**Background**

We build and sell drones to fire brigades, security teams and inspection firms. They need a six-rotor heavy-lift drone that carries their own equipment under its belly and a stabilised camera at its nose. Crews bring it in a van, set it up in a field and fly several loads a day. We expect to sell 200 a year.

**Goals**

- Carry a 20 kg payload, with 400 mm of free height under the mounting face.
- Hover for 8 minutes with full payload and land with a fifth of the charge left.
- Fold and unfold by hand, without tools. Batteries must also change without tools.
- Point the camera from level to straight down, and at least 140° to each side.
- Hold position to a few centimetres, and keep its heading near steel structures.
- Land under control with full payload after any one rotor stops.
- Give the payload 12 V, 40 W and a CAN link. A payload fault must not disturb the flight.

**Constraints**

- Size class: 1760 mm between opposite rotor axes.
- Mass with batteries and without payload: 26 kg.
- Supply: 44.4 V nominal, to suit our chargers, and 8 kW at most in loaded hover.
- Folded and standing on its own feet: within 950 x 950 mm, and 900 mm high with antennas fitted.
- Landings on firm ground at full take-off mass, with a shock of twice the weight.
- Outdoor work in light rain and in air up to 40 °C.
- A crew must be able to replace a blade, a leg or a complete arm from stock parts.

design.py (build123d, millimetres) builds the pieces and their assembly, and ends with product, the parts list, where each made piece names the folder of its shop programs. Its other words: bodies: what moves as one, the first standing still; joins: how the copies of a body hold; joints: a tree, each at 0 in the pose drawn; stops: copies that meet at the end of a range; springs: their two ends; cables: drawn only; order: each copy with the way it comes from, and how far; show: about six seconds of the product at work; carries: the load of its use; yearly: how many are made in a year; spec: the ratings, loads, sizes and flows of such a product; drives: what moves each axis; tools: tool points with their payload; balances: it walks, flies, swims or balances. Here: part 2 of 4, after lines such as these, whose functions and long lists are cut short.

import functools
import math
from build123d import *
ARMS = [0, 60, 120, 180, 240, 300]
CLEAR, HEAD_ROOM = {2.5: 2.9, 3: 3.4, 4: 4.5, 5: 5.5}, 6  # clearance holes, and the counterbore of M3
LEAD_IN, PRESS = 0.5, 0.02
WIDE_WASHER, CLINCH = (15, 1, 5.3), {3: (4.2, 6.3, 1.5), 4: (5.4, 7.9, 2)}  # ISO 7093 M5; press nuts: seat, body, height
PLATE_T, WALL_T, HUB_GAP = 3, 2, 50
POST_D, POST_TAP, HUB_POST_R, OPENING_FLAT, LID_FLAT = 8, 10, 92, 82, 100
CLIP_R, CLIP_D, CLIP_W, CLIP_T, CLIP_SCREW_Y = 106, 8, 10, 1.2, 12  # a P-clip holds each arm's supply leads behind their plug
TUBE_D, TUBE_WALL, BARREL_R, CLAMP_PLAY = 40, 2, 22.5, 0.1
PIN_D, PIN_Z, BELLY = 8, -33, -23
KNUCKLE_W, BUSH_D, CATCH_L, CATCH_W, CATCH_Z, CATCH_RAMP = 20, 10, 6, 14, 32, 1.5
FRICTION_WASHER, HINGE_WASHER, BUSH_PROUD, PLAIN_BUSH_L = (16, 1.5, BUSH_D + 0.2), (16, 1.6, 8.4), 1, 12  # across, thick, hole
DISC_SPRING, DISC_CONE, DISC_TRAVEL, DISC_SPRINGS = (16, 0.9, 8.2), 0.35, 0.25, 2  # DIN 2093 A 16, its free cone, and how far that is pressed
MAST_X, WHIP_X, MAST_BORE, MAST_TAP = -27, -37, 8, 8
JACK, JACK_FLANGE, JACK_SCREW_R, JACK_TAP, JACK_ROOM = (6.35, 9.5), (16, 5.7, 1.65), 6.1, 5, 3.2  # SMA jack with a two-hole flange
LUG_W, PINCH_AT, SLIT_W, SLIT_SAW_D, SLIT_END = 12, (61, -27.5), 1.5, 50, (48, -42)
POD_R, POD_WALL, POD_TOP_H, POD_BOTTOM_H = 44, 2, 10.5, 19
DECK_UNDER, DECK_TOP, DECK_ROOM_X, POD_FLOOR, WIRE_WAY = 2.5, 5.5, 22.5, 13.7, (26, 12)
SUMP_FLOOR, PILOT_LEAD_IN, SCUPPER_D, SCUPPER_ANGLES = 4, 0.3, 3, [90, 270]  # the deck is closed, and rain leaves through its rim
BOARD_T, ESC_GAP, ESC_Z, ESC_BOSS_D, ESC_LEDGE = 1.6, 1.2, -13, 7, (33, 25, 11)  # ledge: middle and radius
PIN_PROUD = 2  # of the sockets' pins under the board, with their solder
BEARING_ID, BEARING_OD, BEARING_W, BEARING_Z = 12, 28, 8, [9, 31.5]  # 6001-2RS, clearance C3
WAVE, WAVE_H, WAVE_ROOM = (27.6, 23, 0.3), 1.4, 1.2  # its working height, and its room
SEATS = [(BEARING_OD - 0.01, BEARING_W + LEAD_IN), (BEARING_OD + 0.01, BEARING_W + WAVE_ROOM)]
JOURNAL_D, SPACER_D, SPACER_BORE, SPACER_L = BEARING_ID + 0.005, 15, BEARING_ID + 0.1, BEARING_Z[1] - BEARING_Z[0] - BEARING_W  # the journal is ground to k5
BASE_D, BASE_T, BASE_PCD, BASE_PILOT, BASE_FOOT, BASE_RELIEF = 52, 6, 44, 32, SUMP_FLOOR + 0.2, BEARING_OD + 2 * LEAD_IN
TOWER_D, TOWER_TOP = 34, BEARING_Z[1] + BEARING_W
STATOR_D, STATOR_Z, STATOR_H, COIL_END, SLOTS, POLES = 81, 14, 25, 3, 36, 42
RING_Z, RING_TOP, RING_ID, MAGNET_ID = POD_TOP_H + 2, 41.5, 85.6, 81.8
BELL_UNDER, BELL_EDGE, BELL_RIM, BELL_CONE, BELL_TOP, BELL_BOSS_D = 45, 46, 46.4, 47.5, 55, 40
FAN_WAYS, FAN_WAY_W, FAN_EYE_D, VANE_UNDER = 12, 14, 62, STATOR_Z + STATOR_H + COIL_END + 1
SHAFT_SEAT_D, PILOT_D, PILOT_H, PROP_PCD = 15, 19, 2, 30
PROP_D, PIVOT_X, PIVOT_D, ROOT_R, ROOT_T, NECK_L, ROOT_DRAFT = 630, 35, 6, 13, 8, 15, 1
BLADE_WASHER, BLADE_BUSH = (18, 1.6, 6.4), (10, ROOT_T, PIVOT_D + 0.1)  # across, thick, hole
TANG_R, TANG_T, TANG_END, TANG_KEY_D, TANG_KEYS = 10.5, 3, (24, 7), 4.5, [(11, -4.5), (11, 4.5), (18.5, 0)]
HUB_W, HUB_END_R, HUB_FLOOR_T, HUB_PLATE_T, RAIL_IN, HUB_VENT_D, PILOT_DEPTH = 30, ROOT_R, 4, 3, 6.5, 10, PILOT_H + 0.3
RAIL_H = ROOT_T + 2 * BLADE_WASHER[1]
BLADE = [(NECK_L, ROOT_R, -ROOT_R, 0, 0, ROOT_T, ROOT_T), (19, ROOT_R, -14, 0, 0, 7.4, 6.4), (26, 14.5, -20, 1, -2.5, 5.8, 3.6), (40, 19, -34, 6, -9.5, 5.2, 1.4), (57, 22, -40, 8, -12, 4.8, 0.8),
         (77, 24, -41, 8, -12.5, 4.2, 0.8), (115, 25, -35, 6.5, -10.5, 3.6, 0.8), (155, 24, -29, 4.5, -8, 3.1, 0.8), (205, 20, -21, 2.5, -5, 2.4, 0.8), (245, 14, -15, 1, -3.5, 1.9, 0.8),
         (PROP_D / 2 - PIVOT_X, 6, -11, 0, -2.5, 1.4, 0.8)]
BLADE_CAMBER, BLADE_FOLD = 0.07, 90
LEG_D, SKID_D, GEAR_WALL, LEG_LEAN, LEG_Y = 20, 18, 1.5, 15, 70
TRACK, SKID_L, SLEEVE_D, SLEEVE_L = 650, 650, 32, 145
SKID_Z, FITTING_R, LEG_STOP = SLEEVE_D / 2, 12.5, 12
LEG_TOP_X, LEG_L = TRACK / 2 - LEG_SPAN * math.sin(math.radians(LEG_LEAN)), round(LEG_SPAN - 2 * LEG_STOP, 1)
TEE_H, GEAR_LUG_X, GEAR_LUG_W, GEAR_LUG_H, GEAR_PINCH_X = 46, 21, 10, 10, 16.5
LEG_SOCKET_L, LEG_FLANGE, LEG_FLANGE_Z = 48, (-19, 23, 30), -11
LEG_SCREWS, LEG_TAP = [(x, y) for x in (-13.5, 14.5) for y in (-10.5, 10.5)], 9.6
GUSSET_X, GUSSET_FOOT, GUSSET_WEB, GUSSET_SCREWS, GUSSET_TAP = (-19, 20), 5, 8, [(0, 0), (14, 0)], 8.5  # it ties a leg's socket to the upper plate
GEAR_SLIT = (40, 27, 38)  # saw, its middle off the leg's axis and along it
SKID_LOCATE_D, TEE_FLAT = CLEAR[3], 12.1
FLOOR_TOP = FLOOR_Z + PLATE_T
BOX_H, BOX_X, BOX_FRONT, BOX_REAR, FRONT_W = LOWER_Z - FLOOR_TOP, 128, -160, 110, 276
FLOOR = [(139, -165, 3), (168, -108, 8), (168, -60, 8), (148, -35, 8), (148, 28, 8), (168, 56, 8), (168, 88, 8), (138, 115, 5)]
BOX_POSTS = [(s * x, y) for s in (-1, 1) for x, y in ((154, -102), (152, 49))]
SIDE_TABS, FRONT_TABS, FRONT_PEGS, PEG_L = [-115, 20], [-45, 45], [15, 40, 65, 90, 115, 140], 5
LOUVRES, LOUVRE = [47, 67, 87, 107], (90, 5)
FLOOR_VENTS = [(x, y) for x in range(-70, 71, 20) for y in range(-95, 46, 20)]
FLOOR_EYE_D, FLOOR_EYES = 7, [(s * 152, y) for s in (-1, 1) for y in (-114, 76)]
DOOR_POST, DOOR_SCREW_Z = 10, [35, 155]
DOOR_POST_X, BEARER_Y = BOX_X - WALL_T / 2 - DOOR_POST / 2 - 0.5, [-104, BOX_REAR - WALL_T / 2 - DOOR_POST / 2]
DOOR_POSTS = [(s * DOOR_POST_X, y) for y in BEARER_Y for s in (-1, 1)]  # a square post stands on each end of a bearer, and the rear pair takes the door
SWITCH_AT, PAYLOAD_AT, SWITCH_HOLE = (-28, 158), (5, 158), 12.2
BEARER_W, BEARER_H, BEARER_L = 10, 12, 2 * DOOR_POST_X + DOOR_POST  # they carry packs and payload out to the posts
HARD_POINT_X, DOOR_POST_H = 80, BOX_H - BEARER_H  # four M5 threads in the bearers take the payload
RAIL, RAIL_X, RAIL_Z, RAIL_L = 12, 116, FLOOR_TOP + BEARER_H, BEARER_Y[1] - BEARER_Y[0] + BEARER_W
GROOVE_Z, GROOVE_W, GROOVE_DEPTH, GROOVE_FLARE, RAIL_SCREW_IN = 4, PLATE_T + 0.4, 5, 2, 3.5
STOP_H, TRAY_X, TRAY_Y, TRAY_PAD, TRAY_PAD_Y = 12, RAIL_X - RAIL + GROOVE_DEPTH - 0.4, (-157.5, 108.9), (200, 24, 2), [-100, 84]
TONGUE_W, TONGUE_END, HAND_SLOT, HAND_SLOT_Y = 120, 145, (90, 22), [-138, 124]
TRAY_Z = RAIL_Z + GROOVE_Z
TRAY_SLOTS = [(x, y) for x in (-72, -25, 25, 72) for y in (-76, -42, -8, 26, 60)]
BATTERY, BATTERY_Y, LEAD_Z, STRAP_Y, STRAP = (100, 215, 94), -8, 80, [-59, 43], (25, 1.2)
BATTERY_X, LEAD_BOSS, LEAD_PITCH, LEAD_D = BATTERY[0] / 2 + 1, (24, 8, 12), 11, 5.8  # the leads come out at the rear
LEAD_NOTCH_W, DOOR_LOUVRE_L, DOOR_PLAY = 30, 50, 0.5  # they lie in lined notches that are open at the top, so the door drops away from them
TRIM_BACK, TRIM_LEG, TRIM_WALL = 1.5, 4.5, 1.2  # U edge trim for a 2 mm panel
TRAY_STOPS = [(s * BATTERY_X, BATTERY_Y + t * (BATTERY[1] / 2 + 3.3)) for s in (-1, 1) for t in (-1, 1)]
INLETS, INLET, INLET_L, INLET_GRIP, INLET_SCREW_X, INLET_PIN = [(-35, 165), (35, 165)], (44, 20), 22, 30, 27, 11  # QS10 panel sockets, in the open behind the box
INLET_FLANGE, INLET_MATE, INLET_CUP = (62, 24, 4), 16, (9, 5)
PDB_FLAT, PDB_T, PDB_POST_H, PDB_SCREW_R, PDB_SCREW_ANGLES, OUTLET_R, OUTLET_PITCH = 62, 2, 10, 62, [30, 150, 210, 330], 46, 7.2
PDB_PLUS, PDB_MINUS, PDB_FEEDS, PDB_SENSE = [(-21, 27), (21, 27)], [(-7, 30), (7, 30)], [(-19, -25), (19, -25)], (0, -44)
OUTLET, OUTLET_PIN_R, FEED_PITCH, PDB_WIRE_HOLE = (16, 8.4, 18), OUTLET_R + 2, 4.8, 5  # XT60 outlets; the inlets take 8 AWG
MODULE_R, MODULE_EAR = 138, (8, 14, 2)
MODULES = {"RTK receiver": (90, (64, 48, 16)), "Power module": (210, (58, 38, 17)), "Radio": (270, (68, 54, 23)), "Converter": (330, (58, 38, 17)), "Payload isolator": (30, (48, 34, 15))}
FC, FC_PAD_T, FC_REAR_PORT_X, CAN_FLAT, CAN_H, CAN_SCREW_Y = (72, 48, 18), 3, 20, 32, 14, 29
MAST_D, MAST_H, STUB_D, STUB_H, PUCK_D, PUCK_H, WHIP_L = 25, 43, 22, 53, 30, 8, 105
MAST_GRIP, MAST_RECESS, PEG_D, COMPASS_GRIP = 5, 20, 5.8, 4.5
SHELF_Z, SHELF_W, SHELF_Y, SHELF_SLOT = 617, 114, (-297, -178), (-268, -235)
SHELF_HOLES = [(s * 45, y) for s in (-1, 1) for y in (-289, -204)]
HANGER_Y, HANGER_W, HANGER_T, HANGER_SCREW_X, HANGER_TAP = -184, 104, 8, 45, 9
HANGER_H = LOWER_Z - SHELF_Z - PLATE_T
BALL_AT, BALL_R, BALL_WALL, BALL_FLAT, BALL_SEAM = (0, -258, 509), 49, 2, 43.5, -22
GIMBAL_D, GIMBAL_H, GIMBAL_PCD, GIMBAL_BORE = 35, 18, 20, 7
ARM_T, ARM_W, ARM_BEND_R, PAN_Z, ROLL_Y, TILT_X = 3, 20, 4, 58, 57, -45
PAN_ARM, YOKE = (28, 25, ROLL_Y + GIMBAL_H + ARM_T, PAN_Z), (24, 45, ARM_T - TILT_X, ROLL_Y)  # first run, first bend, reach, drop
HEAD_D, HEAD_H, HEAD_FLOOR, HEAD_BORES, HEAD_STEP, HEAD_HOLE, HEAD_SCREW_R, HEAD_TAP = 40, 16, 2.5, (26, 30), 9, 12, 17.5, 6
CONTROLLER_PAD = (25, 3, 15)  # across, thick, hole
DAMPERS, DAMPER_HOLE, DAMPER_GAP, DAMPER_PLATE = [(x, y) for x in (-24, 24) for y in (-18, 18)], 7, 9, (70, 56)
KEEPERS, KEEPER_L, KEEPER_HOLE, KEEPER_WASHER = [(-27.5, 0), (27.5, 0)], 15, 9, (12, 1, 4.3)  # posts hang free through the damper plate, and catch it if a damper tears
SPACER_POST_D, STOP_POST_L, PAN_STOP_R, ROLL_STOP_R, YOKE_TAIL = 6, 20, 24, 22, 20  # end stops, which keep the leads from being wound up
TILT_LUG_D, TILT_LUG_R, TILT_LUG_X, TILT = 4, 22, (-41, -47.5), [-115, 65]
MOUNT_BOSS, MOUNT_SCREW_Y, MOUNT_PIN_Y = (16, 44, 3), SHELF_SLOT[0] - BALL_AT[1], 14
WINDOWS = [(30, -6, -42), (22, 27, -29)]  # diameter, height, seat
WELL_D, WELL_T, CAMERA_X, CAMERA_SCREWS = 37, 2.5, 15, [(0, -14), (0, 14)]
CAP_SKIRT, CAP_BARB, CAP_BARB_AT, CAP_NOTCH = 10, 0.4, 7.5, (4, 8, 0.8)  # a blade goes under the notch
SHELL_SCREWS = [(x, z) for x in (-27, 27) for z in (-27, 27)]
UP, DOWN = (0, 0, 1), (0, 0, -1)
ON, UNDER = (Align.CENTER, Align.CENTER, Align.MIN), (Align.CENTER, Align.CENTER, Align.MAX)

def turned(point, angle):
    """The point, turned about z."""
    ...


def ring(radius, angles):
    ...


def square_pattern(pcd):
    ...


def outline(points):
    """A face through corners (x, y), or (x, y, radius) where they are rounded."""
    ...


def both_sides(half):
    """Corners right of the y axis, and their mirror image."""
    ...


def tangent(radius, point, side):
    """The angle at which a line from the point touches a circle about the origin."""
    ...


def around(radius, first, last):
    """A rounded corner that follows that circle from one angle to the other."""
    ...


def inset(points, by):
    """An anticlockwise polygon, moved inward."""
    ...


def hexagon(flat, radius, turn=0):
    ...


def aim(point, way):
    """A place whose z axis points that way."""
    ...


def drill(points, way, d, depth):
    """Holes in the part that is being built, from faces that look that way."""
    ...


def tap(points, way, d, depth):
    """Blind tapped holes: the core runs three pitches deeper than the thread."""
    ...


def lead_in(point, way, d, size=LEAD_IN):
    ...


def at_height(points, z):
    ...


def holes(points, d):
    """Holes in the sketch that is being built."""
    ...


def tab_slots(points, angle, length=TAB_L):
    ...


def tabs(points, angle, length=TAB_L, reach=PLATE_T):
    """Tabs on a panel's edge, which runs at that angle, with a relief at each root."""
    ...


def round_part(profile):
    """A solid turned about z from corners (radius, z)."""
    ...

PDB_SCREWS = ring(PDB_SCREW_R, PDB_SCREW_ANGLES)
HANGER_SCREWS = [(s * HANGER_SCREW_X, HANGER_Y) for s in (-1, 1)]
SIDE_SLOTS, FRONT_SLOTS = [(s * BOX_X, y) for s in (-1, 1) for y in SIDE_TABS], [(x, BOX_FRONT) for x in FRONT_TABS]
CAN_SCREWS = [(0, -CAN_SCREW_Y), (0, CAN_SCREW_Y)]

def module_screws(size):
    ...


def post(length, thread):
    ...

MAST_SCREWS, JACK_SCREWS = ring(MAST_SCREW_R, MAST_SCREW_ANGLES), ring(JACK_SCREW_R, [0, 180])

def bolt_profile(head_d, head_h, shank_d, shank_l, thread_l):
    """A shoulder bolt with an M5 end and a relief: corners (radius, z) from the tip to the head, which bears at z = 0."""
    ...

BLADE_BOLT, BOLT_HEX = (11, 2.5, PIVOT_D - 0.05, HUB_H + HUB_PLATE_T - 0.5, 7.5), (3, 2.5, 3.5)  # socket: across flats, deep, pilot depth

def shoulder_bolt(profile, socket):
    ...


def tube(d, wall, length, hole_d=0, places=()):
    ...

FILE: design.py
BASE_OUTSIDE = [(BASE_PILOT / 2 - 0.02 - PILOT_LEAD_IN, BASE_FOOT), (BASE_PILOT / 2 - 0.02, BASE_FOOT + PILOT_LEAD_IN), (BASE_PILOT / 2 - 0.02, DECK_TOP), (BASE_D / 2, DECK_TOP), (BASE_D / 2, DECK_TOP + BASE_T),
                (TOWER_D / 2 + 2, DECK_TOP + BASE_T), (TOWER_D / 2 + 2, STATOR_Z), (TOWER_D / 2 - 0.03, STATOR_Z), (TOWER_D / 2 - 0.03, TOWER_TOP - 0.5), (TOWER_D / 2 - 0.53, TOWER_TOP)]
BASE_BORE = 24


def make_motor_base():
    with BuildPart() as base:
        add(round_part([(BASE_BORE / 2, BASE_FOOT), *BASE_OUTSIDE, (BASE_BORE / 2, TOWER_TOP)]))
        drill([(0, 0, BASE_FOOT)], DOWN, BASE_RELIEF, BEARING_Z[0] - LEAD_IN - BASE_FOOT)
        for z, way, seat in zip((BEARING_Z[0] - LEAD_IN, TOWER_TOP), (DOWN, UP), SEATS):
            drill([(0, 0, z)], way, *seat)
            lead_in((0, 0, z), way, BEARING_OD)
        drill(at_height(square_pattern(BASE_PCD), DECK_TOP), DOWN, 4, BASE_T)
    return base.part


def make_stator():
    with BuildPart() as stator:
        with BuildSketch(Plane.XY.offset(STATOR_Z)):
            Circle(STATOR_D / 2)
            with PolarLocations(STATOR_D / 2 - 6, SLOTS):
                Rectangle(14, 1, mode=Mode.SUBTRACT)
            holes([(0, 0)], TOWER_D)
            holes(ring(22.3, ARMS), 7)
        extrude(amount=STATOR_H)
        with BuildSketch(Plane.XY.offset(STATOR_Z - COIL_END)), PolarLocations(33.5, SLOTS, 180 / SLOTS):
            Rectangle(11, 3.6)  # the coils' ends
        extrude(amount=STATOR_H + 2 * COIL_END)
    return stator.part


def make_magnet_ring():
    with BuildPart() as rotor:
        with BuildSketch(Plane.XY.offset(STATOR_Z)):
            Circle(RING_ID / 2 + 0.5)
            holes([(0, 0)], MAGNET_ID)
            with PolarLocations(MAGNET_ID / 2, POLES):
                Rectangle(3.4, 1.2, mode=Mode.SUBTRACT)
        extrude(amount=STATOR_H)
        add(round_part([(RING_ID / 2, RING_Z), (POD_R, RING_Z), (POD_R, RING_TOP), (RING_ID / 2, RING_TOP)]))
    return rotor.part


BELL_SPIGOT_R, BELL_ROOM_D = RING_ID / 2 - 0.03, 82
BELL_OUTSIDE = [(BELL_SPIGOT_R - 0.3, TOWER_TOP), (BELL_SPIGOT_R, TOWER_TOP + 0.3), (BELL_SPIGOT_R, RING_TOP), (POD_R, RING_TOP), (POD_R, BELL_EDGE), (POD_R - 4, BELL_RIM),
                (BELL_BOSS_D / 2, BELL_CONE), (BELL_BOSS_D / 2, BELL_TOP - 0.5), (BELL_BOSS_D / 2 - 0.5, BELL_TOP)]


def make_bell():
    """The vanes between its air ways end in the feet that are bonded into the magnet ring."""
    with BuildPart() as bell:
        add(round_part([(0, TOWER_TOP), *BELL_OUTSIDE, (0, BELL_TOP)]))
        drill([(0, 0, TOWER_TOP)], DOWN, BELL_ROOM_D, VANE_UNDER - TOWER_TOP)
        drill([(0, 0, TOWER_TOP)], DOWN, FAN_EYE_D, BELL_UNDER - TOWER_TOP)
        with Locations((0, 0, BELL_UNDER)), PolarLocations(FAN_EYE_D / 2, FAN_WAYS):
            Box(FAN_EYE_D / 2, FAN_WAY_W, BELL_UNDER - TOWER_TOP, align=UNDER, mode=Mode.SUBTRACT)
        drill([(0, 0, BELL_TOP)], UP, SHAFT_SEAT_D, BELL_TOP - TOWER_TOP)
        lead_in((0, 0, BELL_TOP), UP, SHAFT_SEAT_D)
        drill(at_height(square_pattern(PROP_PCD), BELL_TOP), UP, 4, BELL_TOP - BELL_UNDER)
    return bell.part


SHAFT_END = BEARING_Z[0] + 0.2
SHAFT = [(0, SHAFT_END), (JOURNAL_D / 2 - 0.5, SHAFT_END), (JOURNAL_D / 2, SHAFT_END + 0.5), (JOURNAL_D / 2, TOWER_TOP), (SHAFT_SEAT_D / 2 - 0.28, TOWER_TOP), (SHAFT_SEAT_D / 2 + 0.02, TOWER_TOP + 0.8),
         (SHAFT_SEAT_D / 2 + 0.02, BELL_TOP), (PILOT_D / 2 - 0.02, BELL_TOP), (PILOT_D / 2 - 0.02, BELL_TOP + PILOT_H - 0.5), (PILOT_D / 2 - 0.52, BELL_TOP + PILOT_H), (0, BELL_TOP + PILOT_H)]
SHAFT_HOLLOW, SHAFT_TAP = (8, 24), 11


def make_motor_shaft():
    with BuildPart() as shaft:
        add(round_part(SHAFT))
        tap([(0, 0, SHAFT_END)], DOWN, 5, SHAFT_TAP)
        drill([(0, 0, BELL_TOP + PILOT_H)], UP, *SHAFT_HOLLOW)
    return shaft.part


def make_bearing_spacer():
    """Between the inner rings, so that the shaft's screw clamps through metal and not through the balls."""
    return tube(SPACER_D, (SPACER_D - SPACER_BORE) / 2, SPACER_L)


def hub_plan():
    waist = (PIVOT_X - ROOT_R, HUB_W / 2)
    angle = tangent(HUB_END_R, (waist[0] - PIVOT_X, waist[1]), -1)
    end = [(PIVOT_X + x, y, r) for x, y, r in (around(HUB_END_R, -angle, 0), around(HUB_END_R, 0, angle))]
    with BuildSketch() as plan:
        add(outline(both_sides([(waist[0], -waist[1]), *end, waist])))
        holes([(-PIVOT_X, 0), (PIVOT_X, 0)], PIVOT_D)
        holes(square_pattern(PROP_PCD), CLEAR[4])
    return plan.sketch


def make_propeller_hub():
    with BuildPart() as hub:
        extrude(hub_plan(), amount=HUB_FLOOR_T)
        with BuildSketch(Plane.XY.offset(HUB_FLOOR_T)):
            with Locations((0, (HUB_W / 2 + RAIL_IN) / 2), (0, -(HUB_W / 2 + RAIL_IN) / 2)):
                Rectangle(2 * (PIVOT_X - ROOT_R), HUB_W / 2 - RAIL_IN)  # rails, whose ends stop the blades
            holes(square_pattern(PROP_PCD), CLEAR[4])
        extrude(amount=RAIL_H)
        drill([(0, 0, 0)], DOWN, PILOT_D, PILOT_DEPTH)
        lead_in((0, 0, 0), DOWN, PILOT_D)
        drill([(0, 0, 0)], DOWN, HUB_VENT_D, HUB_FLOOR_T)
    return hub.part


def make_hub_plate():
    with BuildPart() as plate:
        with BuildSketch():
            add(hub_plan())
            holes([(0, 0)], 12)
            with Locations((-20, 0), (20, 0)):
                SlotOverall(15, 8, rotation=90, mode=Mode.SUBTRACT)
        extrude(amount=HUB_PLATE_T)
    return plate.part


def blade_rows(count=26):
    """Rows at steps that grow evenly, on curves that never overshoot the given ones."""
    rates = [[(v - u) / (b[0] - a[0]) for u, v in zip(a, b)] for a, b in zip(BLADE, BLADE[1:])]
    slopes = [rates[0], *([2 * p * q / (p + q) if p * q > 0 else 0 for p, q in zip(a, b)] for a, b in zip(rates, rates[1:])), rates[-1]]
    for i in range(count):
        f = i / (count - 1)
        s = BLADE[0][0] + (BLADE[-1][0] - BLADE[0][0]) * f * (0.25 + 0.75 * f)
        k = max(j for j in range(len(BLADE) - 1) if BLADE[j][0] <= s)
        h = BLADE[k + 1][0] - BLADE[k][0]
        t = (s - BLADE[k][0]) / h
        yield [(1 + 2 * t) * (1 - t) ** 2 * a + t * (1 - t) ** 2 * h * p + t * t * (3 - 2 * t) * b + t * t * (t - 1) * h * q for a, b, p, q in zip(BLADE[k], BLADE[k + 1], slopes[k], slopes[k + 1])]


def blade_point(row, u, side, hand):
    """On the upper (1) or lower (-1) face or the camber line (0), at u of the chord."""
    s, lead, trail, lead_z, trail_z, thick, land = row
    draft = abs(side) * land / 2 * math.tan(math.radians(ROOT_DRAFT))
    camber = BLADE_CAMBER * max(lead - trail - 2 * ROOT_R, 0) * 4 * u * (1 - u)
    half = (land + (thick - land) * math.sin(math.pi * u ** 0.7)) / 2
    return Vector(s, hand * (lead - draft + (trail - lead + 2 * draft) * u), lead_z + (trail_z - lead_z) * u + camber + side * half)


def make_blade_tang():
    """It takes the bolt's load past the eye; the nylon runs through its three holes and round its back."""
    end, half = TANG_END
    with BuildPart() as tang:
        with BuildSketch():
            add(outline([(-TANG_R, -TANG_R, TANG_R), (NECK_L, -TANG_R, TANG_R), (end, -half, 4), (end, half, 4), (NECK_L, TANG_R, TANG_R), (-TANG_R, TANG_R, TANG_R)]))
            holes([(0, 0)], BLADE_BUSH[0] - 2 * PRESS)
            holes(TANG_KEYS, TANG_KEY_D)
        extrude(amount=TANG_T)
    return tang.part


def blade(hand):
    sections, chord = [], [0, 0.06, 0.16, 0.3, 0.5, 0.75, 1]
    for row in blade_rows():
        upper, lower = ([blade_point(row, u, side, hand) for u in chord] for side in (1, -1))
        edges = [Edge.make_line(face[u], blade_point(row, -u, 0, hand)) for face in (upper, lower) for u in (0, -1)]
        sections.append(Face(Wire([Edge.make_spline(upper, parameters=chord), Edge.make_spline(lower, parameters=chord), *edges])))
    with BuildPart() as part:
        root = outline([(-ROOT_R, -ROOT_R, ROOT_R), (2 * NECK_L, -ROOT_R), (2 * NECK_L, ROOT_R), (-ROOT_R, ROOT_R, ROOT_R)])
        extrude(root, amount=ROOT_T / 2, both=True, taper=ROOT_DRAFT)
        split(bisect_by=Plane.YZ.offset(NECK_L), keep=Keep.BOTTOM)
        loft(sections)
        add(Pos(0, 0, -TANG_T / 2) * make_blade_tang(), mode=Mode.SUBTRACT)
        drill([(0, 0, ROOT_T / 2)], UP, BLADE_BUSH[0], ROOT_T)
    return part.part


def make_blade_ccw():
    return blade(1)


def make_blade_cw():
    return blade(-1)


def make_blade_bush():
    """Pressed into the tang, it turns on the bolt, and holds the tang on its pin in the mould."""
    return disc(*BLADE_BUSH)


def make_blade_bolt():
    return shoulder_bolt(bolt_profile(*BLADE_BOLT), BOLT_HEX)


# ---------------------------------------------------------------- landing gear
def fitting_section():
    with BuildSketch() as section:
        Circle(FITTING_R)
        with Locations((GEAR_LUG_X / 2, 0)):
            Rectangle(GEAR_LUG_X, GEAR_LUG_W)
        fillet([v for v in section.vertices() if 0 < v.X < FITTING_R and abs(v.Y) > 1], 4.5)
    return section.sketch


def leg_clamp(mouth, way):
    """The bore, slit and pinch screw's hole at a fitting's mouth, which looks up (1) or down (-1)."""
    saw, x, z = GEAR_SLIT
    drill([(0, 0, way * mouth)], (0, 0, way), LEG_D + CLAMP_PLAY, mouth - LEG_STOP)
    lead_in((0, 0, way * mouth), (0, 0, way), LEG_D + CLAMP_PLAY)
    extrude(Plane.XZ * outline([(x + i * saw / 2, way * j, saw / 2) for i, j in ((-1, z - saw / 2), (1, z - saw / 2), (1, z + 2 * saw), (-1, z + 2 * saw))]), amount=SLIT_W / 2, both=True, mode=Mode.SUBTRACT)
    pinch = [(GEAR_PINCH_X, GEAR_LUG_W / 2, way * (mouth - GEAR_LUG_H / 2))]
    drill(pinch, (0, 1, 0), 3, 2 * GEAR_LUG_W)
    drill(pinch, (0, 1, 0), CLEAR[3], GEAR_LUG_W / 2)
    drill(pinch, (0, -1, 0), HEAD_ROOM, FITTING_R)


def make_leg_socket():
    """Along the leg, from where its axis meets the plate."""
    inner, outer, width = LEG_FLANGE
    plate = Plane.XY.rotated((0, LEG_LEAN, 0))
    with BuildPart() as socket:
        extrude(Plane.XY.offset(-LEG_SOCKET_L) * fitting_section(), amount=LEG_SOCKET_L + LEG_FLANGE_Z)
        with BuildSketch(Plane.XY.offset(LEG_FLANGE_Z)), Locations(((inner + outer) / 2, 0)):
            RectangleRounded(outer - inner, width, 4)
        extrude(amount=-2 * LEG_FLANGE_Z)
        split(bisect_by=plate, keep=Keep.BOTTOM)
        leg_clamp(LEG_SOCKET_L, -1)
        drill([(0, 0, -LEG_STOP)], DOWN, LEG_D - 2 * GEAR_WALL, 2 * LEG_STOP)
        tap([plate.from_local_coords(p) for p in LEG_SCREWS], plate.z_dir, 4, LEG_TAP)
    return socket.part


def make_leg_gusset():
    """The socket's screws hold its foot on the lower plate, and the upper plate holds its web: the leg's bending goes into both as shear."""
    inner, outer = GUSSET_X
    with BuildPart() as gusset:
        with BuildSketch():
            with Locations(((inner + outer) / 2, 0)):
                RectangleRounded(outer - inner, LEG_FLANGE[2], 4)
            holes(LEG_SCREWS, CLEAR[4])
        extrude(amount=GUSSET_FOOT)
        with Locations(((inner + outer) / 2, 0, 0)):
            Box(outer - inner, GUSSET_WEB, HUB_GAP, align=ON)
        tap(at_height(GUSSET_SCREWS, HUB_GAP), UP, 4, GUSSET_TAP)
    return gusset.part


def make_skid_tee():
    """Along the leg, from the skid's axis."""
    with BuildPart() as tee:
        Cylinder(FITTING_R, 2 * TEE_H)
        extrude(Plane.XZ * outline([(-FITTING_R, -FITTING_R, FITTING_R), (FITTING_R, -FITTING_R, FITTING_R), (FITTING_R, TEE_H), (-FITTING_R, TEE_H)]), amount=2 * FITTING_R, both=True, mode=Mode.INTERSECT)
        extrude(Plane.XY.offset(TEE_H) * fitting_section(), amount=-GEAR_LUG_H)
        leg_clamp(TEE_H, 1)
        drill([(0, FITTING_R, 0)], (0, 1, 0), SKID_D + CLAMP_PLAY, 2 * FITTING_R)
        drill([(TEE_FLAT, 0, 0)], (-1, 0, 0), HEAD_ROOM, 2)
        drill([(TEE_FLAT, 0, 0)], (1, 0, 0), 3, 5)
    return tee.part


def make_leg():
    return tube(LEG_D, GEAR_WALL, LEG_L)


def make_skid():
    return tube(SKID_D, GEAR_WALL, SKID_L, SKID_LOCATE_D, [SKID_L / 2 - LEG_Y, SKID_L / 2 + LEG_Y])


def make_skid_sleeve():
    return tube(SLEEVE_D, (SLEEVE_D - SKID_D) / 2, SLEEVE_L)


# ---------------------------------------------------------------- battery box
HARD_POINTS, RAIL_SCREWS = ([(s * x, y) for s in (-1, 1) for y in BEARER_Y] for x in (HARD_POINT_X, RAIL_X - RAIL_SCREW_IN))
BEARER_SCREWS = [(0, y) for y in BEARER_Y]


def make_box_floor():
    with BuildPart() as floor:
        with BuildSketch():
            add(outline(both_sides(FLOOR)))
            holes(BOX_POSTS + DOOR_POSTS, CLEAR[4])
            holes(BEARER_SCREWS, CLEAR[3])
            holes(HARD_POINTS, CLEAR[5])
            holes(FLOOR_VENTS, CLEAR[4])
            holes(FLOOR_EYES, FLOOR_EYE_D)
            tab_slots(SIDE_SLOTS, 90)
            tab_slots(FRONT_SLOTS, 0)
        extrude(amount=PLATE_T)
    return floor.part


def box_side(switch):
    front, rear = BOX_FRONT + WALL_T / 2, BOX_REAR - WALL_T / 2
    with BuildPart() as side:
        with BuildSketch():
            add(outline([(front, 0), (rear, 0), (rear, BOX_H), (front, BOX_H)]))
            tabs([(y, z) for y in SIDE_TABS for z in (0, BOX_H)], 0)
            tabs([(front, z) for z in FRONT_PEGS], 90, PEG_L, WALL_T)
            if switch:
                holes([SWITCH_AT, PAYLOAD_AT], SWITCH_HOLE)
        extrude(amount=WALL_T)
    return side.part


def make_box_side_left():
    return box_side(False)


def make_box_side_right():
    return box_side(True)


def make_box_front():
    with BuildPart() as front:
        with BuildSketch():
            add(outline(both_sides([(FRONT_W / 2, 0), (FRONT_W / 2, BOX_H - 20, 4), (BOX_X + 2, BOX_H - 10, 4), (BOX_X + 2, BOX_H)])))
            tabs([(x, z) for x in FRONT_TABS for z in (0, BOX_H)], 0)
            tab_slots([(s * BOX_X, z) for s in (-1, 1) for z in FRONT_PEGS], 90, PEG_L)
            with Locations(*[(0, z) for z in LOUVRES]):
                SlotOverall(*LOUVRE, mode=Mode.SUBTRACT)
        extrude(amount=WALL_T)
    return front.part


DOOR_SCREWS = [(s * DOOR_POST_X, z) for s in (-1, 1) for z in DOOR_SCREW_Z]
LEAD_NOTCHES = [(s * BATTERY_X, TRAY_Z + PLATE_T + TRAY_PAD[2] + LEAD_Z - FLOOR_TOP) for s in (-1, 1)]
LEAD_NOTCH_H = BOX_H - DOOR_PLAY - LEAD_NOTCHES[0][1]


def lead_notch(wider=0):
    """From the middle of its round end to the door's top edge."""
    r = LEAD_NOTCH_W / 2 + wider
    return outline([(-r, -r, r), (r, -r, r), (r, LEAD_NOTCH_H), (-r, LEAD_NOTCH_H)])


def make_box_door():
    with BuildPart() as door:
        with BuildSketch():
            with Locations((0, BOX_H / 2)):
                RectangleRounded(2 * BOX_X + WALL_T, BOX_H - 2 * DOOR_PLAY, 3)
            holes(DOOR_SCREWS, CLEAR[3])
            with Locations((0, TRAY_Z + PLATE_T / 2 - FLOOR_TOP)):
                SlotCenterToCenter(TONGUE_W, PLATE_T + 1.5, mode=Mode.SUBTRACT)
            with Locations(*LEAD_NOTCHES):
                add(lead_notch(), mode=Mode.SUBTRACT)
            with Locations(*[(0, z) for z in LOUVRES]):
                SlotOverall(DOOR_LOUVRE_L, LOUVRE[1], mode=Mode.SUBTRACT)
        extrude(amount=WALL_T)
    return door.part


def make_edge_trim():
    """As it lies in a notch, about the door's middle plane."""
    with BuildPart() as trim:
        extrude(lead_notch(TRIM_LEG), amount=WALL_T / 2 + TRIM_WALL, both=True)
        extrude(lead_notch(TRIM_LEG), amount=WALL_T / 2, both=True, mode=Mode.SUBTRACT)
        extrude(lead_notch(), amount=WALL_T / 2, both=True)
        extrude(lead_notch(-TRIM_BACK), amount=WALL_T / 2 + TRIM_WALL, both=True, mode=Mode.SUBTRACT)
    return trim.part


def make_box_post():
    return post(BOX_H, 4)


def make_door_post():
    with BuildPart() as bar:
        Box(DOOR_POST, DOOR_POST, DOOR_POST_H, align=ON)
        tap([(0, 0, DOOR_POST_H)], UP, 4, POST_TAP + 1)
        tap([(0, 0, 0)], DOWN, 4, POST_TAP + 1)
        drill([(0, DOOR_POST / 2, z - BEARER_H) for z in DOOR_SCREW_Z], (0, 1, 0), 3, DOOR_POST)
    return bar.part


BEARER_HOLES = [(0, 3), *((s * x, d) for s in (-1, 1) for x, d in ((HARD_POINT_X, 5), (RAIL_X - RAIL_SCREW_IN, 3), (DOOR_POST_X, CLEAR[4])))]


def make_floor_bearer():
    """Built standing."""
    with BuildPart() as bar:
        Box(BEARER_W, BEARER_H, BEARER_L, align=ON)
        for x, d in BEARER_HOLES:
            drill([(0, BEARER_H / 2, BEARER_L / 2 + x)], (0, 1, 0), d, BEARER_H)
    return bar.part


RAIL_HOLES = [(s * (RAIL_L - BEARER_W) / 2, RAIL, RAIL_SCREW_IN) for s in (-1, 1)]


def make_tray_rail():
    """Built with its groove up."""
    end, low, high = RAIL_L / 2, GROOVE_Z, GROOVE_Z + GROOVE_W
    with BuildPart() as rail:
        Box(RAIL_L, RAIL, RAIL, align=(Align.CENTER, Align.MIN, Align.MIN))
        groove = both_sides([(end - 3 * GROOVE_FLARE, low), (end, low - GROOVE_FLARE), (end, high + GROOVE_FLARE), (end - 3 * GROOVE_FLARE, high)])
        extrude(Plane.XY.offset(RAIL) * outline(groove), amount=-GROOVE_DEPTH, mode=Mode.SUBTRACT)
        drill(RAIL_HOLES, (0, 1, 0), CLEAR[3], RAIL)
    return rail.part


def make_battery_tray():
    front, rear = TRAY_Y
    with BuildPart() as tray:
        with BuildSketch():
            add(outline(both_sides([(TRAY_X, front, 8), (TRAY_X, rear, 2), (TONGUE_W / 2, rear, 2.1), (TONGUE_W / 2, TONGUE_END, 12)])))
            with Locations(*TRAY_SLOTS):
                RectangleRounded(36, 24, 6, mode=Mode.SUBTRACT)
            with Locations(*[(0, y) for y in HAND_SLOT_Y]):
                SlotOverall(*HAND_SLOT, mode=Mode.SUBTRACT)
            with Locations(*[(s * (BATTERY[0] + 2.5), y) for s in (-1, 1) for y in STRAP_Y]):
                SlotCenterToCenter(STRAP[0], 3, rotation=90, mode=Mode.SUBTRACT)
            holes(TRAY_STOPS, CLEAR[3])
        extrude(amount=PLATE_T)
    return tray.part

def make_battery_pad():
    with BuildPart() as pad:
        with BuildSketch():
            RectangleRounded(*TRAY_PAD[:2], 3)
        extrude(amount=TRAY_PAD[2])
    return pad.part


def make_battery():
    with BuildPart() as pack:
        Box(*BATTERY, align=ON)
        fillet(pack.edges(), 4)
        with Locations((0, BATTERY[1] / 2, LEAD_Z)):
            Box(*LEAD_BOSS, align=(Align.CENTER, Align.MIN, Align.CENTER))  # where its leads come out
    return pack.part


def make_battery_strap():
    width, thick = STRAP
    span, height = 2 * BATTERY[0] + 2, BATTERY[2] + TRAY_PAD[2] + PLATE_T
    with BuildPart() as strap:
        with BuildSketch(Plane.XZ), Locations((0, height / 2)):
            RectangleRounded(span + 2 * thick, height + 2 * thick, thick + 0.1)
            Rectangle(span, height, mode=Mode.SUBTRACT)
        extrude(amount=width / 2, both=True)
        with Locations((0, 0, height + thick)):
            Box(14, width + 6, 3, align=ON)  # buckle
    return strap.part


def make_battery_socket():  # QS10 panel socket; its flange lies on the plate
    with BuildPart() as socket:
        with BuildSketch():
            RectangleRounded(*INLET_FLANGE[:2], 3)
            holes([(-INLET_SCREW_X, 0), (INLET_SCREW_X, 0)], 3)
        extrude(amount=INLET_FLANGE[2])
        with BuildSketch():
            RectangleRounded(*INLET, 2)
        extrude(amount=-INLET_L)
        extrude(Plane.XY.offset(-INLET_L) * key_section(*INLET, 1.5), amount=INLET_MATE, mode=Mode.SUBTRACT)
        with Locations((0, 0, INLET_FLANGE[2])), GridLocations(2 * INLET_PIN, 1, 2, 1):
            Cylinder(INLET_CUP[0] / 2, INLET_CUP[1], align=ON)  # solder cups, in shrink sleeves
    return socket.part


def key_section(width, height, wall):
    """The keyed section of the power plugs."""
    x, y = width / 2 - wall, height / 2 - wall
    return outline([(-x, -y), (x - y / 2, -y), (x, -y / 2), (x, y / 2), (x - y / 2, y), (-x, y)])


def make_battery_plug():
    with BuildPart() as plug:
        extrude(Plane.XY.offset(-INLET_L) * key_section(*INLET, 1.5 - PRESS), amount=INLET_MATE)
        with BuildSketch(Plane.XY.offset(-INLET_L)):
            RectangleRounded(*INLET, 2)
        extrude(amount=-INLET_GRIP)
    return plug.part


# ---------------------------------------------------------------- electronics
def make_distribution_board():
    with BuildPart() as board:
        with BuildSketch():
            add(hexagon(PDB_FLAT, 6, 30))
            holes(PDB_SCREWS, 3.2)
            holes(PDB_PLUS + PDB_MINUS, PDB_WIRE_HOLE)
            holes([(x + s * FEED_PITCH / 2, y) for x, y in PDB_FEEDS for s in (-1, 1)], 1.6)
            holes([turned((OUTLET_PIN_R, s * OUTLET_PITCH / 2), a) for a in ARMS for s in (-1, 1)], 2.7)
        extrude(amount=PDB_T)
    return board.part


def make_arm_socket():
    with BuildPart() as socket:
        Box(*OUTLET, align=ON)
        extrude(Plane.XY.offset(OUTLET[2]) * key_section(*OUTLET[:2], 0.9), amount=-8, mode=Mode.SUBTRACT)
        with Locations(*[aim((s * OUTLET_PITCH / 2, -OUTLET[1] / 2, OUTLET_PIN_R - OUTLET_R), (0, -1, 0)) for s in (-1, 1)]):
            Cylinder(1.2, BOARD_T + PIN_PROUD, align=ON)
    return socket.part


def make_arm_plug():
    with BuildPart() as plug:
        extrude(Plane.XY.offset(OUTLET[2]) * key_section(*OUTLET[:2], 0.9 - PRESS), amount=-8)
        with Locations((0, 0, OUTLET[2])):
            Box(OUTLET[0], OUTLET[1] - 0.4, 12, align=ON)
    return plug.part


PORT, PORT_Z = (10, 4, 6), 8


def module(size, ports, fins=0):
    """A cased unit, long along y, with an ear on each side and keyed sockets in its two ends at those x."""
    length, width, height = size
    with BuildPart() as case:
        with BuildSketch():
            RectangleRounded(width, length, 4)
        extrude(amount=height)
        chamfer(case.edges().group_by(Axis.Z)[-1], 1)
        if fins:
            with Locations((0, 0, height)), GridLocations(4, 1, fins, 1):
                Box(2, length, 3, align=UNDER, mode=Mode.SUBTRACT)
        with Locations(*[(x, s * (length + PORT[1]) / 2, PORT_Z) for s in (-1, 1) for x in ports]):
            Box(*PORT)
        with BuildSketch():
            RectangleRounded(width + 2 * MODULE_EAR[0], MODULE_EAR[1], 3)
            holes(module_screws(size), CLEAR[3])
        extrude(amount=MODULE_EAR[2])
    return case.part


def make_rtk_receiver():
    return module(MODULES["RTK receiver"][1], (-12, 12))


def make_converter():
    return module(MODULES["Converter"][1], (-8, 8), 7)


def make_power_module():
    return module(MODULES["Power module"][1], (-8, 8))


def make_payload_isolator():
    return module(MODULES["Payload isolator"][1], (-8, 8))


def make_radio():
    size = MODULES["Radio"][1]
    with BuildPart() as radio:
        add(module(size, (-16, 0, 16)))
        with BuildSketch(Plane.XY.offset(size[2])):
            Circle(19)
            Circle(7, mode=Mode.SUBTRACT)
            with PolarLocations(12, 7):
                Rectangle(18, 1.5, rotation=25, mode=Mode.SUBTRACT)
        extrude(amount=-6, mode=Mode.SUBTRACT)  # its fan
    return radio.part


def make_flight_controller():
    with BuildPart() as case:
        with BuildSketch():
            RectangleRounded(*FC[:2], 4)
        extrude(amount=FC[2])
        chamfer(case.edges().group_by(Axis.Z)[-1], 1.5)
        with Locations(*[(s * (FC[0] + PORT[1]) / 2, y, PORT_Z) for s in (-1, 1) for y in (-14, 0, 14)]):
            Box(PORT[1], PORT[0], PORT[2])
        with Locations((FC_REAR_PORT_X, (FC[1] + PORT[1]) / 2, PORT_Z)):
            Box(*PORT)  # its second CAN bus
    return case.part


def make_damping_pad():
    with BuildPart() as pad:
        with BuildSketch():
            RectangleRounded(FC[0] - 4, FC[1] - 4, 3)
        extrude(amount=FC_PAD_T)
    return pad.part


def make_can_hub():
    with BuildPart() as hub:
        extrude(hexagon(CAN_FLAT, 4, 30), amount=-CAN_H)
        with PolarLocations(CAN_FLAT + PORT[1] / 2, 6), Locations((0, -7, -PORT_Z - 1), (0, 7, -PORT_Z - 1)):
            Box(PORT[1], PORT[0], PORT[2])
        drill(at_height(CAN_SCREWS, 0), UP, 3, 6)
    return hub.part


MAST = [(MAST_D / 2 - 0.5, 0), (MAST_D / 2, 0.5), (MAST_D / 2, MAST_H - 1), (MAST_D / 2 - 1, MAST_H)]
MAST_SEAT, JACK_DEPTH = MAST_H - JACK_ROOM, JACK[1] - JACK_ROOM


def make_antenna_mast():
    """It is screwed down without turning. Its recess takes an SMA jack, or its top the compass, and their plugs pass its bore."""
    with BuildPart() as mast:
        add(round_part([(MAST_BORE / 2, 0), *MAST, (MAST_BORE / 2, MAST_H)]))
        drill([(0, 0, MAST_H)], UP, MAST_RECESS, JACK_ROOM)
        drill(at_height(MAST_SCREWS, MAST_H), UP, HEAD_ROOM, MAST_H - MAST_GRIP)
        drill(at_height(MAST_SCREWS, MAST_GRIP), UP, CLEAR[3], MAST_GRIP)
        tap(at_height(JACK_SCREWS, MAST_SEAT), UP, 2.5, JACK_TAP)
    return mast.part


def make_antenna_jack():
    with BuildPart() as jack:
        with BuildSketch():
            SlotOverall(*JACK_FLANGE[:2])
            holes(JACK_SCREWS, 2.6)
        extrude(amount=JACK_FLANGE[2])
        Cylinder(JACK[0] / 2, JACK[1], align=ON)
        Cylinder(2, 5, align=UNDER)  # the pigtail's ferrule
        drill([(0, 0, JACK[1])], UP, 4.6, 2)
    return jack.part


def antenna(profile):
    """From its foot, with an SMA plug in it."""
    return round_part([(0, JACK_DEPTH), (JACK[0] / 2, JACK_DEPTH), (JACK[0] / 2, 0), *profile, (0, profile[-1][1])])


def make_stub_antenna():
    return antenna([(STUB_D / 2, 0), (STUB_D / 2, STUB_H, 1.5)])


def make_whip_antenna():
    return antenna([(5.5, 0), (5.5, 22), (4.5, 25), (4, WHIP_L - JACK_ROOM, 3)])


def make_compass():
    """Its peg goes into one of the mast's counterbores, so it can only face one way."""
    with BuildPart() as puck:
        add(round_part([(0, 0), (PUCK_D / 2, 0), (PUCK_D / 2, PUCK_H, 1.5), (0, PUCK_H)]))
        with Locations(MAST_SCREWS[0]):
            Cylinder(PEG_D / 2, 2 * JACK_ROOM, align=UNDER)
        drill(at_height(JACK_SCREWS, PUCK_H), UP, CLEAR[2.5], PUCK_H)
        drill(at_height(JACK_SCREWS, PUCK_H), UP, 5, PUCK_H - COMPASS_GRIP)
    return puck.part


# ---------------------------------------------------------------- nose shelf and gimbal
HEAD_SCREWS = ring(HEAD_SCREW_R, [30, 150, 270])
GIMBAL_SCREWS = square_pattern(GIMBAL_PCD)


def make_shelf_hanger():
    """Built lying down."""
    with BuildPart() as hanger:
        with BuildSketch():
            Rectangle(HANGER_W, HANGER_H, align=(Align.CENTER, Align.MIN))
            with Locations((0, 8.5)):
                SlotOverall(76, 7, mode=Mode.SUBTRACT)
            with Locations((0, 29)):
                RectangleRounded(76, 22, 5, mode=Mode.SUBTRACT)
        extrude(amount=HANGER_T / 2, both=True)
        for y, way in ((0, -1), (HANGER_H, 1)):
            tap([(x, y, 0) for x, _ in HANGER_SCREWS], (0, way, 0), 4, HANGER_TAP)
    return hanger.part


def make_shelf():
    front, rear = SHELF_Y
    with BuildPart() as shelf:
        with BuildSketch():
            add(outline(both_sides([(SHELF_W / 2 - 10, front, 4), (SHELF_W / 2, front + 14, 4), (SHELF_W / 2, rear, 2)])))
            holes(HANGER_SCREWS, CLEAR[4])
            holes(SHELF_HOLES, CLEAR[5])
            with Locations((0, sum(SHELF_SLOT) / 2)):
                SlotCenterToCenter(SHELF_SLOT[1] - SHELF_SLOT[0], 4.2, rotation=90, mode=Mode.SUBTRACT)
        extrude(amount=PLATE_T)
    return shelf.part


def damper_plan():
    with BuildSketch() as plan:
        RectangleRounded(*DAMPER_PLATE, 8)
        holes(DAMPERS, DAMPER_HOLE)
    return plan.sketch


def make_gimbal_mount():
    with BuildPart() as mount:
        extrude(damper_plan(), amount=WALL_T)
        with BuildSketch(Plane.XY.offset(WALL_T)):
            RectangleRounded(*MOUNT_BOSS[:2], 4)
        extrude(amount=MOUNT_BOSS[2])
        drill(at_height(KEEPERS, 0), DOWN, CLEAR[3], WALL_T)
        drill([(0, MOUNT_SCREW_Y, 0)], DOWN, 4, WALL_T + MOUNT_BOSS[2])
        drill([(0, MOUNT_PIN_Y, 0)], DOWN, 4 - PRESS, WALL_T + MOUNT_BOSS[2])
    return mount.part


def make_damper_plate():
    with BuildPart() as plate:
        with BuildSketch():
            add(damper_plan())
            holes(HEAD_SCREWS, CLEAR[2.5])
            holes([(0, 0)], 14)
            holes(KEEPERS, KEEPER_HOLE)
            holes([(0, -PAN_STOP_R)], CLEAR[3])
        extrude(amount=WALL_T)
    return plate.part


def make_damper():
    neck, top = DAMPER_HOLE / 2, DAMPER_GAP
    return round_part([(2, -WALL_T - 2), (4, -WALL_T - 2), (5, -WALL_T), (neck, -WALL_T), (neck, 0), (6.5, 0, 2.5), (6.5, top, 2.5), (neck, top), (neck, top + WALL_T), (5, top + WALL_T), (4, top + WALL_T + 2), (2, top + WALL_T + 2)])


def make_gimbal_head():
    with BuildPart() as head:
        Cylinder(HEAD_D / 2, HEAD_H, align=ON)
        chamfer(head.edges().sort_by(Axis.Z)[0], 1)
        drill([(0, 0, HEAD_H)], UP, HEAD_BORES[0], HEAD_H - HEAD_FLOOR)
        drill([(0, 0, HEAD_H)], UP, HEAD_BORES[1], HEAD_H - HEAD_STEP)
        drill([(0, 0, HEAD_FLOOR)], UP, HEAD_HOLE, HEAD_FLOOR)
        drill(at_height(GIMBAL_SCREWS, HEAD_FLOOR), UP, CLEAR[2.5], HEAD_FLOOR)
        tap(at_height(HEAD_SCREWS, HEAD_H), UP, 2.5, HEAD_TAP)
    return head.part


def make_gimbal_controller():
    return round_part([(4, 0), (HEAD_BORES[1] / 2 - 0.1, 0), (HEAD_BORES[1] / 2 - 0.1, 1.6), (13, 1.6), (13, 5), (4, 5)])


def make_controller_pad():
    """Squeezed by a third, it holds the controller down on its step."""
    return disc(*CONTROLLER_PAD)


GIMBAL_SPLIT = 7


def make_gimbal_stator():
    with BuildPart() as stator:
        add(round_part([(GIMBAL_BORE / 2, 0), (GIMBAL_D / 2, 0), (GIMBAL_D / 2, GIMBAL_SPLIT), (14.5, GIMBAL_SPLIT), (14.5, 12.5), (GIMBAL_BORE / 2, 12.5)]))
        drill(at_height(GIMBAL_SCREWS, 0), DOWN, 2.5, 4.2)
    return stator.part


def make_gimbal_rotor():
    with BuildPart() as rotor:
        add(round_part([(14.6, GIMBAL_SPLIT + 0.4), (GIMBAL_D / 2, GIMBAL_SPLIT + 0.4), (GIMBAL_D / 2, GIMBAL_H), (GIMBAL_BORE / 2, GIMBAL_H), (GIMBAL_BORE / 2, 12.6), (14.6, 12.6)]))
        drill(at_height(GIMBAL_SCREWS, GIMBAL_H), UP, 2.5, 4.2)
    return rotor.part


def arm_corners(sizes):
    """The outer face of a gimbal arm from the side: from the middle of one pad to the middle of the other, which stands square to it."""
    run, angle, reach, drop = sizes
    return [(0, 0), (run, 0), (reach, (reach - run) * math.tan(math.radians(angle))), (reach, drop)]


def cable_ways(sizes):
    """Where a gimbal arm's cable passes through it, and the way that each bush's flange looks: first pad, middle leg, second pad."""
    _, first, second, end = arm_corners(sizes)
    x, z = turned((0, -1), sizes[1])
    return [((0, 0, ARM_T), UP), (((first[0] + second[0]) / 2, 0, second[1] / 2), (x, 0, z)), ((end[0], 0, end[1]), (1, 0, 0))]


# Where the pan arm carries its stop posts, and the way that each stands
ARM_POSTS = [((PAN_STOP_R, 0, 0), DOWN), ((PAN_ARM[2] - ARM_T, 0, PAN_ARM[3] - ROLL_STOP_R), (-1, 0, 0))]


def gimbal_arm(sizes, tail=0, posts=()):
    outer = arm_corners(sizes)
    inner = [(0, ARM_T), *inset(outer, ARM_T)[1:3], (outer[3][0] - ARM_T, outer[3][1])]
    pads = [Plane.XY, Plane((outer[3][0], 0, outer[3][1]), x_dir=UP, z_dir=(-1, 0, 0))]
    with BuildPart() as arm:
        side = [(-tail, 0), *((*p, ARM_BEND_R + ARM_T) for p in outer[1:3]), outer[3], inner[3], *((*p, ARM_BEND_R) for p in inner[2:0:-1]), (-tail, ARM_T)]
        extrude(Plane.XZ * outline(side), amount=ARM_W / 2, both=True)
        for pad in pads:
            with Locations(pad):
                Cylinder(GIMBAL_D / 2, ARM_T, align=ON)
            drill([pad.from_local_coords(p) for p in GIMBAL_SCREWS], -pad.z_dir, CLEAR[2.5], ARM_T)
        for at, way in cable_ways(sizes):
            drill([at], way, GIMBAL_BORE, ARM_T)
        for at, way in posts:
            drill([at], way, CLEAR[3], ARM_T)
    return arm.part


def make_pan_arm():
    return gimbal_arm(PAN_ARM, posts=ARM_POSTS)


def make_roll_yoke():
    return gimbal_arm(YOKE, YOKE_TAIL)


def ball_half(way, posts):
    """The hollow ball on that side of its seam (1: behind), with posts (place, radius, length) left standing inside."""
    with BuildPart() as half:
        Sphere(BALL_R, rotation=(0, 90, 0))
        Box(2 * BALL_FLAT, 3 * BALL_R, 3 * BALL_R, mode=Mode.INTERSECT)
        with Locations(aim((0, BALL_SEAM, 0), (0, -way, 0))):
            Box(3 * BALL_R, 3 * BALL_R, 2 * BALL_R, align=ON, mode=Mode.SUBTRACT)
        with BuildPart(mode=Mode.SUBTRACT):
            Sphere(BALL_R - BALL_WALL, rotation=(0, 90, 0))
            for place, radius, length in [*posts, *((aim((x, BALL_SEAM - way, z), (0, way, 0)), 4.5, 15) for x, z in SHELL_SCREWS)]:
                with Locations(place):
                    Cylinder(radius, length, align=ON, mode=Mode.SUBTRACT)
    return half.part


def make_camera_shell():
    wells = [(-1, -TILT_X - GIMBAL_H), (1, CAMERA_X + WELL_T)]  # side, floor
    with BuildPart() as shell:
        add(ball_half(1, [(aim((s * (floor - WELL_T), 0, 0), (s, 0, 0)), WELL_D / 2 + BALL_WALL, BALL_R) for s, floor in wells]))
        for s, floor in wells:
            drill([(s * BALL_FLAT, 0, 0)], (s, 0, 0), WELL_D, BALL_FLAT - floor)
        r, deep = WELL_D / 2, CAP_BARB + 0.2
        add(aim((BALL_FLAT, 0, 0), (1, 0, 0)) * round_part([(r - 1, 1 - CAP_BARB_AT), (r + deep, -CAP_BARB_AT - deep), (r + deep, -CAP_SKIRT), (r - 1, -CAP_SKIRT)]), mode=Mode.SUBTRACT)  # the cap's groove
        drill([(-wells[0][1], y, z) for y, z in GIMBAL_SCREWS], (-1, 0, 0), CLEAR[2.5], WELL_T)
        drill([(-wells[0][1], 0, 0)], (-1, 0, 0), GIMBAL_BORE, WELL_T)
        drill([(wells[1][1], y, z) for y, z in GIMBAL_SCREWS], (1, 0, 0), 5.2, WELL_T)  # ways for the driver
        drill([(wells[1][1], y, z) for y, z in CAMERA_SCREWS], (1, 0, 0), CLEAR[2.5], WELL_T)
        drill([(x, BALL_SEAM, z) for x, z in SHELL_SCREWS], (0, -1, 0), 1.75, 8)
        reach = math.degrees(math.asin((ARM_W + TILT_LUG_D) / 2 / TILT_LUG_R))
        with Locations(*[aim((TILT_LUG_X[0], y, z), (-1, 0, 0)) for y, z in ring(TILT_LUG_R, [TILT[0] - reach, TILT[1] + reach])]):
            Cylinder(TILT_LUG_D / 2, TILT_LUG_X[0] - TILT_LUG_X[1], align=ON)  # lugs, which meet the yoke's edges
    return shell.part


def make_camera_front():
    with BuildPart() as front:
        add(ball_half(-1, [(aim((0, seat + BALL_WALL, z), (0, -1, 0)), d / 2 + 1.5, 25) for d, z, seat in WINDOWS]))
        for d, z, seat in WINDOWS:
            drill([(0, seat, z)], (0, 1, 0), d + 0.4, 25)
            drill([(0, seat, z)], (0, -1, 0), d - 3, BALL_WALL)
        drill([(x, BALL_SEAM, z) for x, z in SHELL_SCREWS], (0, 1, 0), 2.6, 3)
        drill([(x, BALL_SEAM - 3, z) for x, z in SHELL_SCREWS], (0, 1, 0), 4.8, 20)
    return front.part


def make_side_cap():
    r = WELL_D / 2
    with BuildPart() as cap:
        add(round_part([(0, 0), (r - 1.4, 0), (r - 1.4, -CAP_SKIRT), (r - 0.4, -CAP_SKIRT), (r + CAP_BARB, -CAP_BARB_AT - CAP_BARB), (r - 0.2, 0.2 - CAP_BARB_AT), (r - 0.2, 0), (r + 2, 0), (r + 0.5, 1.8), (0, 1.8)]))
        with PolarLocations(r, 12):
            Box(6, 3, CAP_SKIRT, align=UNDER, mode=Mode.SUBTRACT)  # the skirt's fingers
        with Locations((r + 2, 0, 0)):
            Box(*CAP_NOTCH, align=ON, mode=Mode.SUBTRACT)
    return cap.part


CAMERA_HOLES = [(CAMERA_X, y, z) for y, z in CAMERA_SCREWS]


def make_camera_module():
    (_, zoom_z, zoom_seat), (_, heat_z, heat_seat) = WINDOWS
    with BuildPart() as camera:
        with Locations((0, -2, -2)):
            Box(2 * CAMERA_X, 48, 40)
        with Locations((0, -3, heat_z)):
            Box(21, 26, 20)
        with Locations(aim((0, zoom_seat + 3, zoom_z), (0, 1, 0))):
            Cylinder(13, 16, align=ON)
        with Locations(aim((0, heat_seat + 3, heat_z), (0, 1, 0))):
            Cylinder(8, 12, align=ON)
        drill(CAMERA_HOLES, (1, 0, 0), 2.5, 5)
    return camera.part


def disc(d, thick, hole=0):
    return round_part([(hole / 2, 0), (d / 2, 0), (d / 2, thick), (hole / 2, thick)])


def make_zoom_window():
    return disc(WINDOWS[0][0], 2)


def make_thermal_window():
    return disc(WINDOWS[1][0], 2)


# ---------------------------------------------------------------- standard parts
def headed(d, length, head, key):
    """A screw with that head profile and a hexagon socket."""
    top = head[-1][1]
    with BuildPart() as screw:
        add(round_part([(0, -length), (0.38 * d, -length), (d / 2, -length + 0.12 * d), *head, (0, top)]))
        with BuildSketch(Plane.XY.offset(top)):
            RegularPolygon(key / 2, 6, major_radius=False)
        extrude(amount=-0.35 * d, mode=Mode.SUBTRACT)
    return screw.part


def make_button_screw(d, length):  # ISO 7380
    r, k = 0.95 * d, 0.55 * d
    return headed(d, length, [(d / 2, 0), (r, 0), (r, 0.15 * k), (0.75 * r, 0.72 * k), (0.45 * r, k)], {2.5: 1.5, 3: 2, 4: 2.5, 5: 3}[d])


def make_cap_screw(d, length):  # ISO 4762
    r = {3: 2.75, 4: 3.5}[d]
    return headed(d, length, [(d / 2, 0), (r, 0), (r, 0.9 * d), (0.9 * r, d)], {3: 2.5, 4: 3}[d])


def make_tapping_screw():  # 2.2 x 9.5
    with BuildPart() as screw:
        add(round_part([(0, -9.5), (0.2, -9.5), (1.1, -7.7), (1.1, 0), (2.1, 0), (2.1, 1.05), (1.4, 1.8), (0, 1.8)]))
        with Locations((0, 0, 1.8)), PolarLocations(0, 2, 0, 180):
            Box(2.2, 0.5, 1, align=UNDER, mode=Mode.SUBTRACT)
    return screw.part


def make_thumb_screw():  # M3 x 10, with collar
    with BuildPart() as screw:
        add(round_part([(0, -10), (1.2, -10), (1.5, -9.7), (1.5, 0), (3, 0), (3, 5), (6, 5), (6, 7.2), (5.7, 7.5), (0, 7.5)]))
        with Locations((0, 0, 6)), PolarLocations(6, 24):
            Box(0.6, 0.6, 4, rotation=(0, 0, 45), mode=Mode.SUBTRACT)
    return screw.part


def make_lock_nut(d):  # ISO 7040
    flats, hexagon_h, collar, height = {5: (8, 4.7, 7.2, 6.2), 8: (13, 6.8, 12.2, 9.2)}[d]
    with BuildPart() as nut:
        with BuildSketch():
            RegularPolygon(flats / 2, 6, major_radius=False)
        extrude(amount=hexagon_h)
        Cylinder(collar / 2, height, align=ON)
        Hole(d / 2)
    return nut.part


def make_disc_spring():
    """As the nut presses it, with its outer edge on z = 0."""
    (outer, thick, inner), cone = DISC_SPRING, DISC_CONE - DISC_TRAVEL
    return round_part([(outer / 2, 0), (outer / 2, thick), (inner / 2, thick + cone), (inner / 2, cone)])


def make_press_nut(d):
    seat, body, height = CLINCH[d]
    return round_part([(d / 2, -0.9), (seat / 2, -0.9), (seat / 2, 0), (body / 2, 0), (body / 2, height), (d / 2, height)])


def make_spacer_post(length):  # M3
    return disc(SPACER_POST_D, length, 3)


def make_wave_washer():
    outer, inner, thick = WAVE
    wave = (WAVE_H - thick) / 2
    rims = [Edge.make_spline([turned((d / 2, 0, wave + wave * math.cos(math.radians(3 * a))), a) for a in range(0, 360, 10)], periodic=True) for d in (inner, outer)]
    with BuildPart() as washer:
        extrude(Face.make_surface_from_curves(*rims), amount=thick, dir=UP)
    return washer.part


def make_cable_clip():
    """The leads run along y, and the legs point to +x."""
    middle, end = CLIP_D / 2 + CLIP_T, CLIP_SCREW_Y + CLIP_W / 2
    with BuildPart() as clip:
        with BuildSketch(Plane.XZ):
            Rectangle(end, 2 * CLIP_T, align=(Align.MIN, Align.MIN))
            with Locations((0, middle)):
                Circle(middle)
                Circle(CLIP_D / 2, mode=Mode.SUBTRACT)
        extrude(amount=CLIP_W / 2, both=True)
        fillet(clip.edges().filter_by(Axis.Z).group_by(Axis.X)[-1], 0.4 * CLIP_W)
        drill([(CLIP_SCREW_Y, 0, 0)], DOWN, 4.4, 2 * CLIP_T)
    return clip.part


def make_standoff(length):  # M3
    with BuildPart() as standoff:
        Cylinder(3.25, length, align=ON)
        chamfer(standoff.edges().filter_by(GeomType.CIRCLE), 0.44)
        with BuildSketch():
            RegularPolygon(2.75, 6, major_radius=False, rotation=30)
            holes([(0, 0)], 3)
        extrude(amount=length, mode=Mode.INTERSECT)
    return standoff.part


def make_dowel(length):  # ISO 2338, 4 mm
    return round_part([(0, 0), (1.6, 0), (2, 0.4), (2, length - 0.4), (1.6, length), (0, length)])


def make_flanged_bush(bore, d, length, flange):
    return round_part([(bore / 2, 1 - length), (d / 2 - 0.45, 1 - length), (d / 2, 1.8 - length), (d / 2, 0), (flange / 2, 0), (flange / 2, 1), (bore / 2, 1)])


def make_plain_bush():
    r = BUSH_D / 2
    return round_part([(PIN_D / 2, 0), (r - 0.2, 0), (r, 0.6), (r, PLAIN_BUSH_L - 0.6), (r - 0.2, PLAIN_BUSH_L), (PIN_D / 2, PLAIN_BUSH_L)])


def make_bearing_inner():
    return disc(17.1, BEARING_W, BEARING_ID)
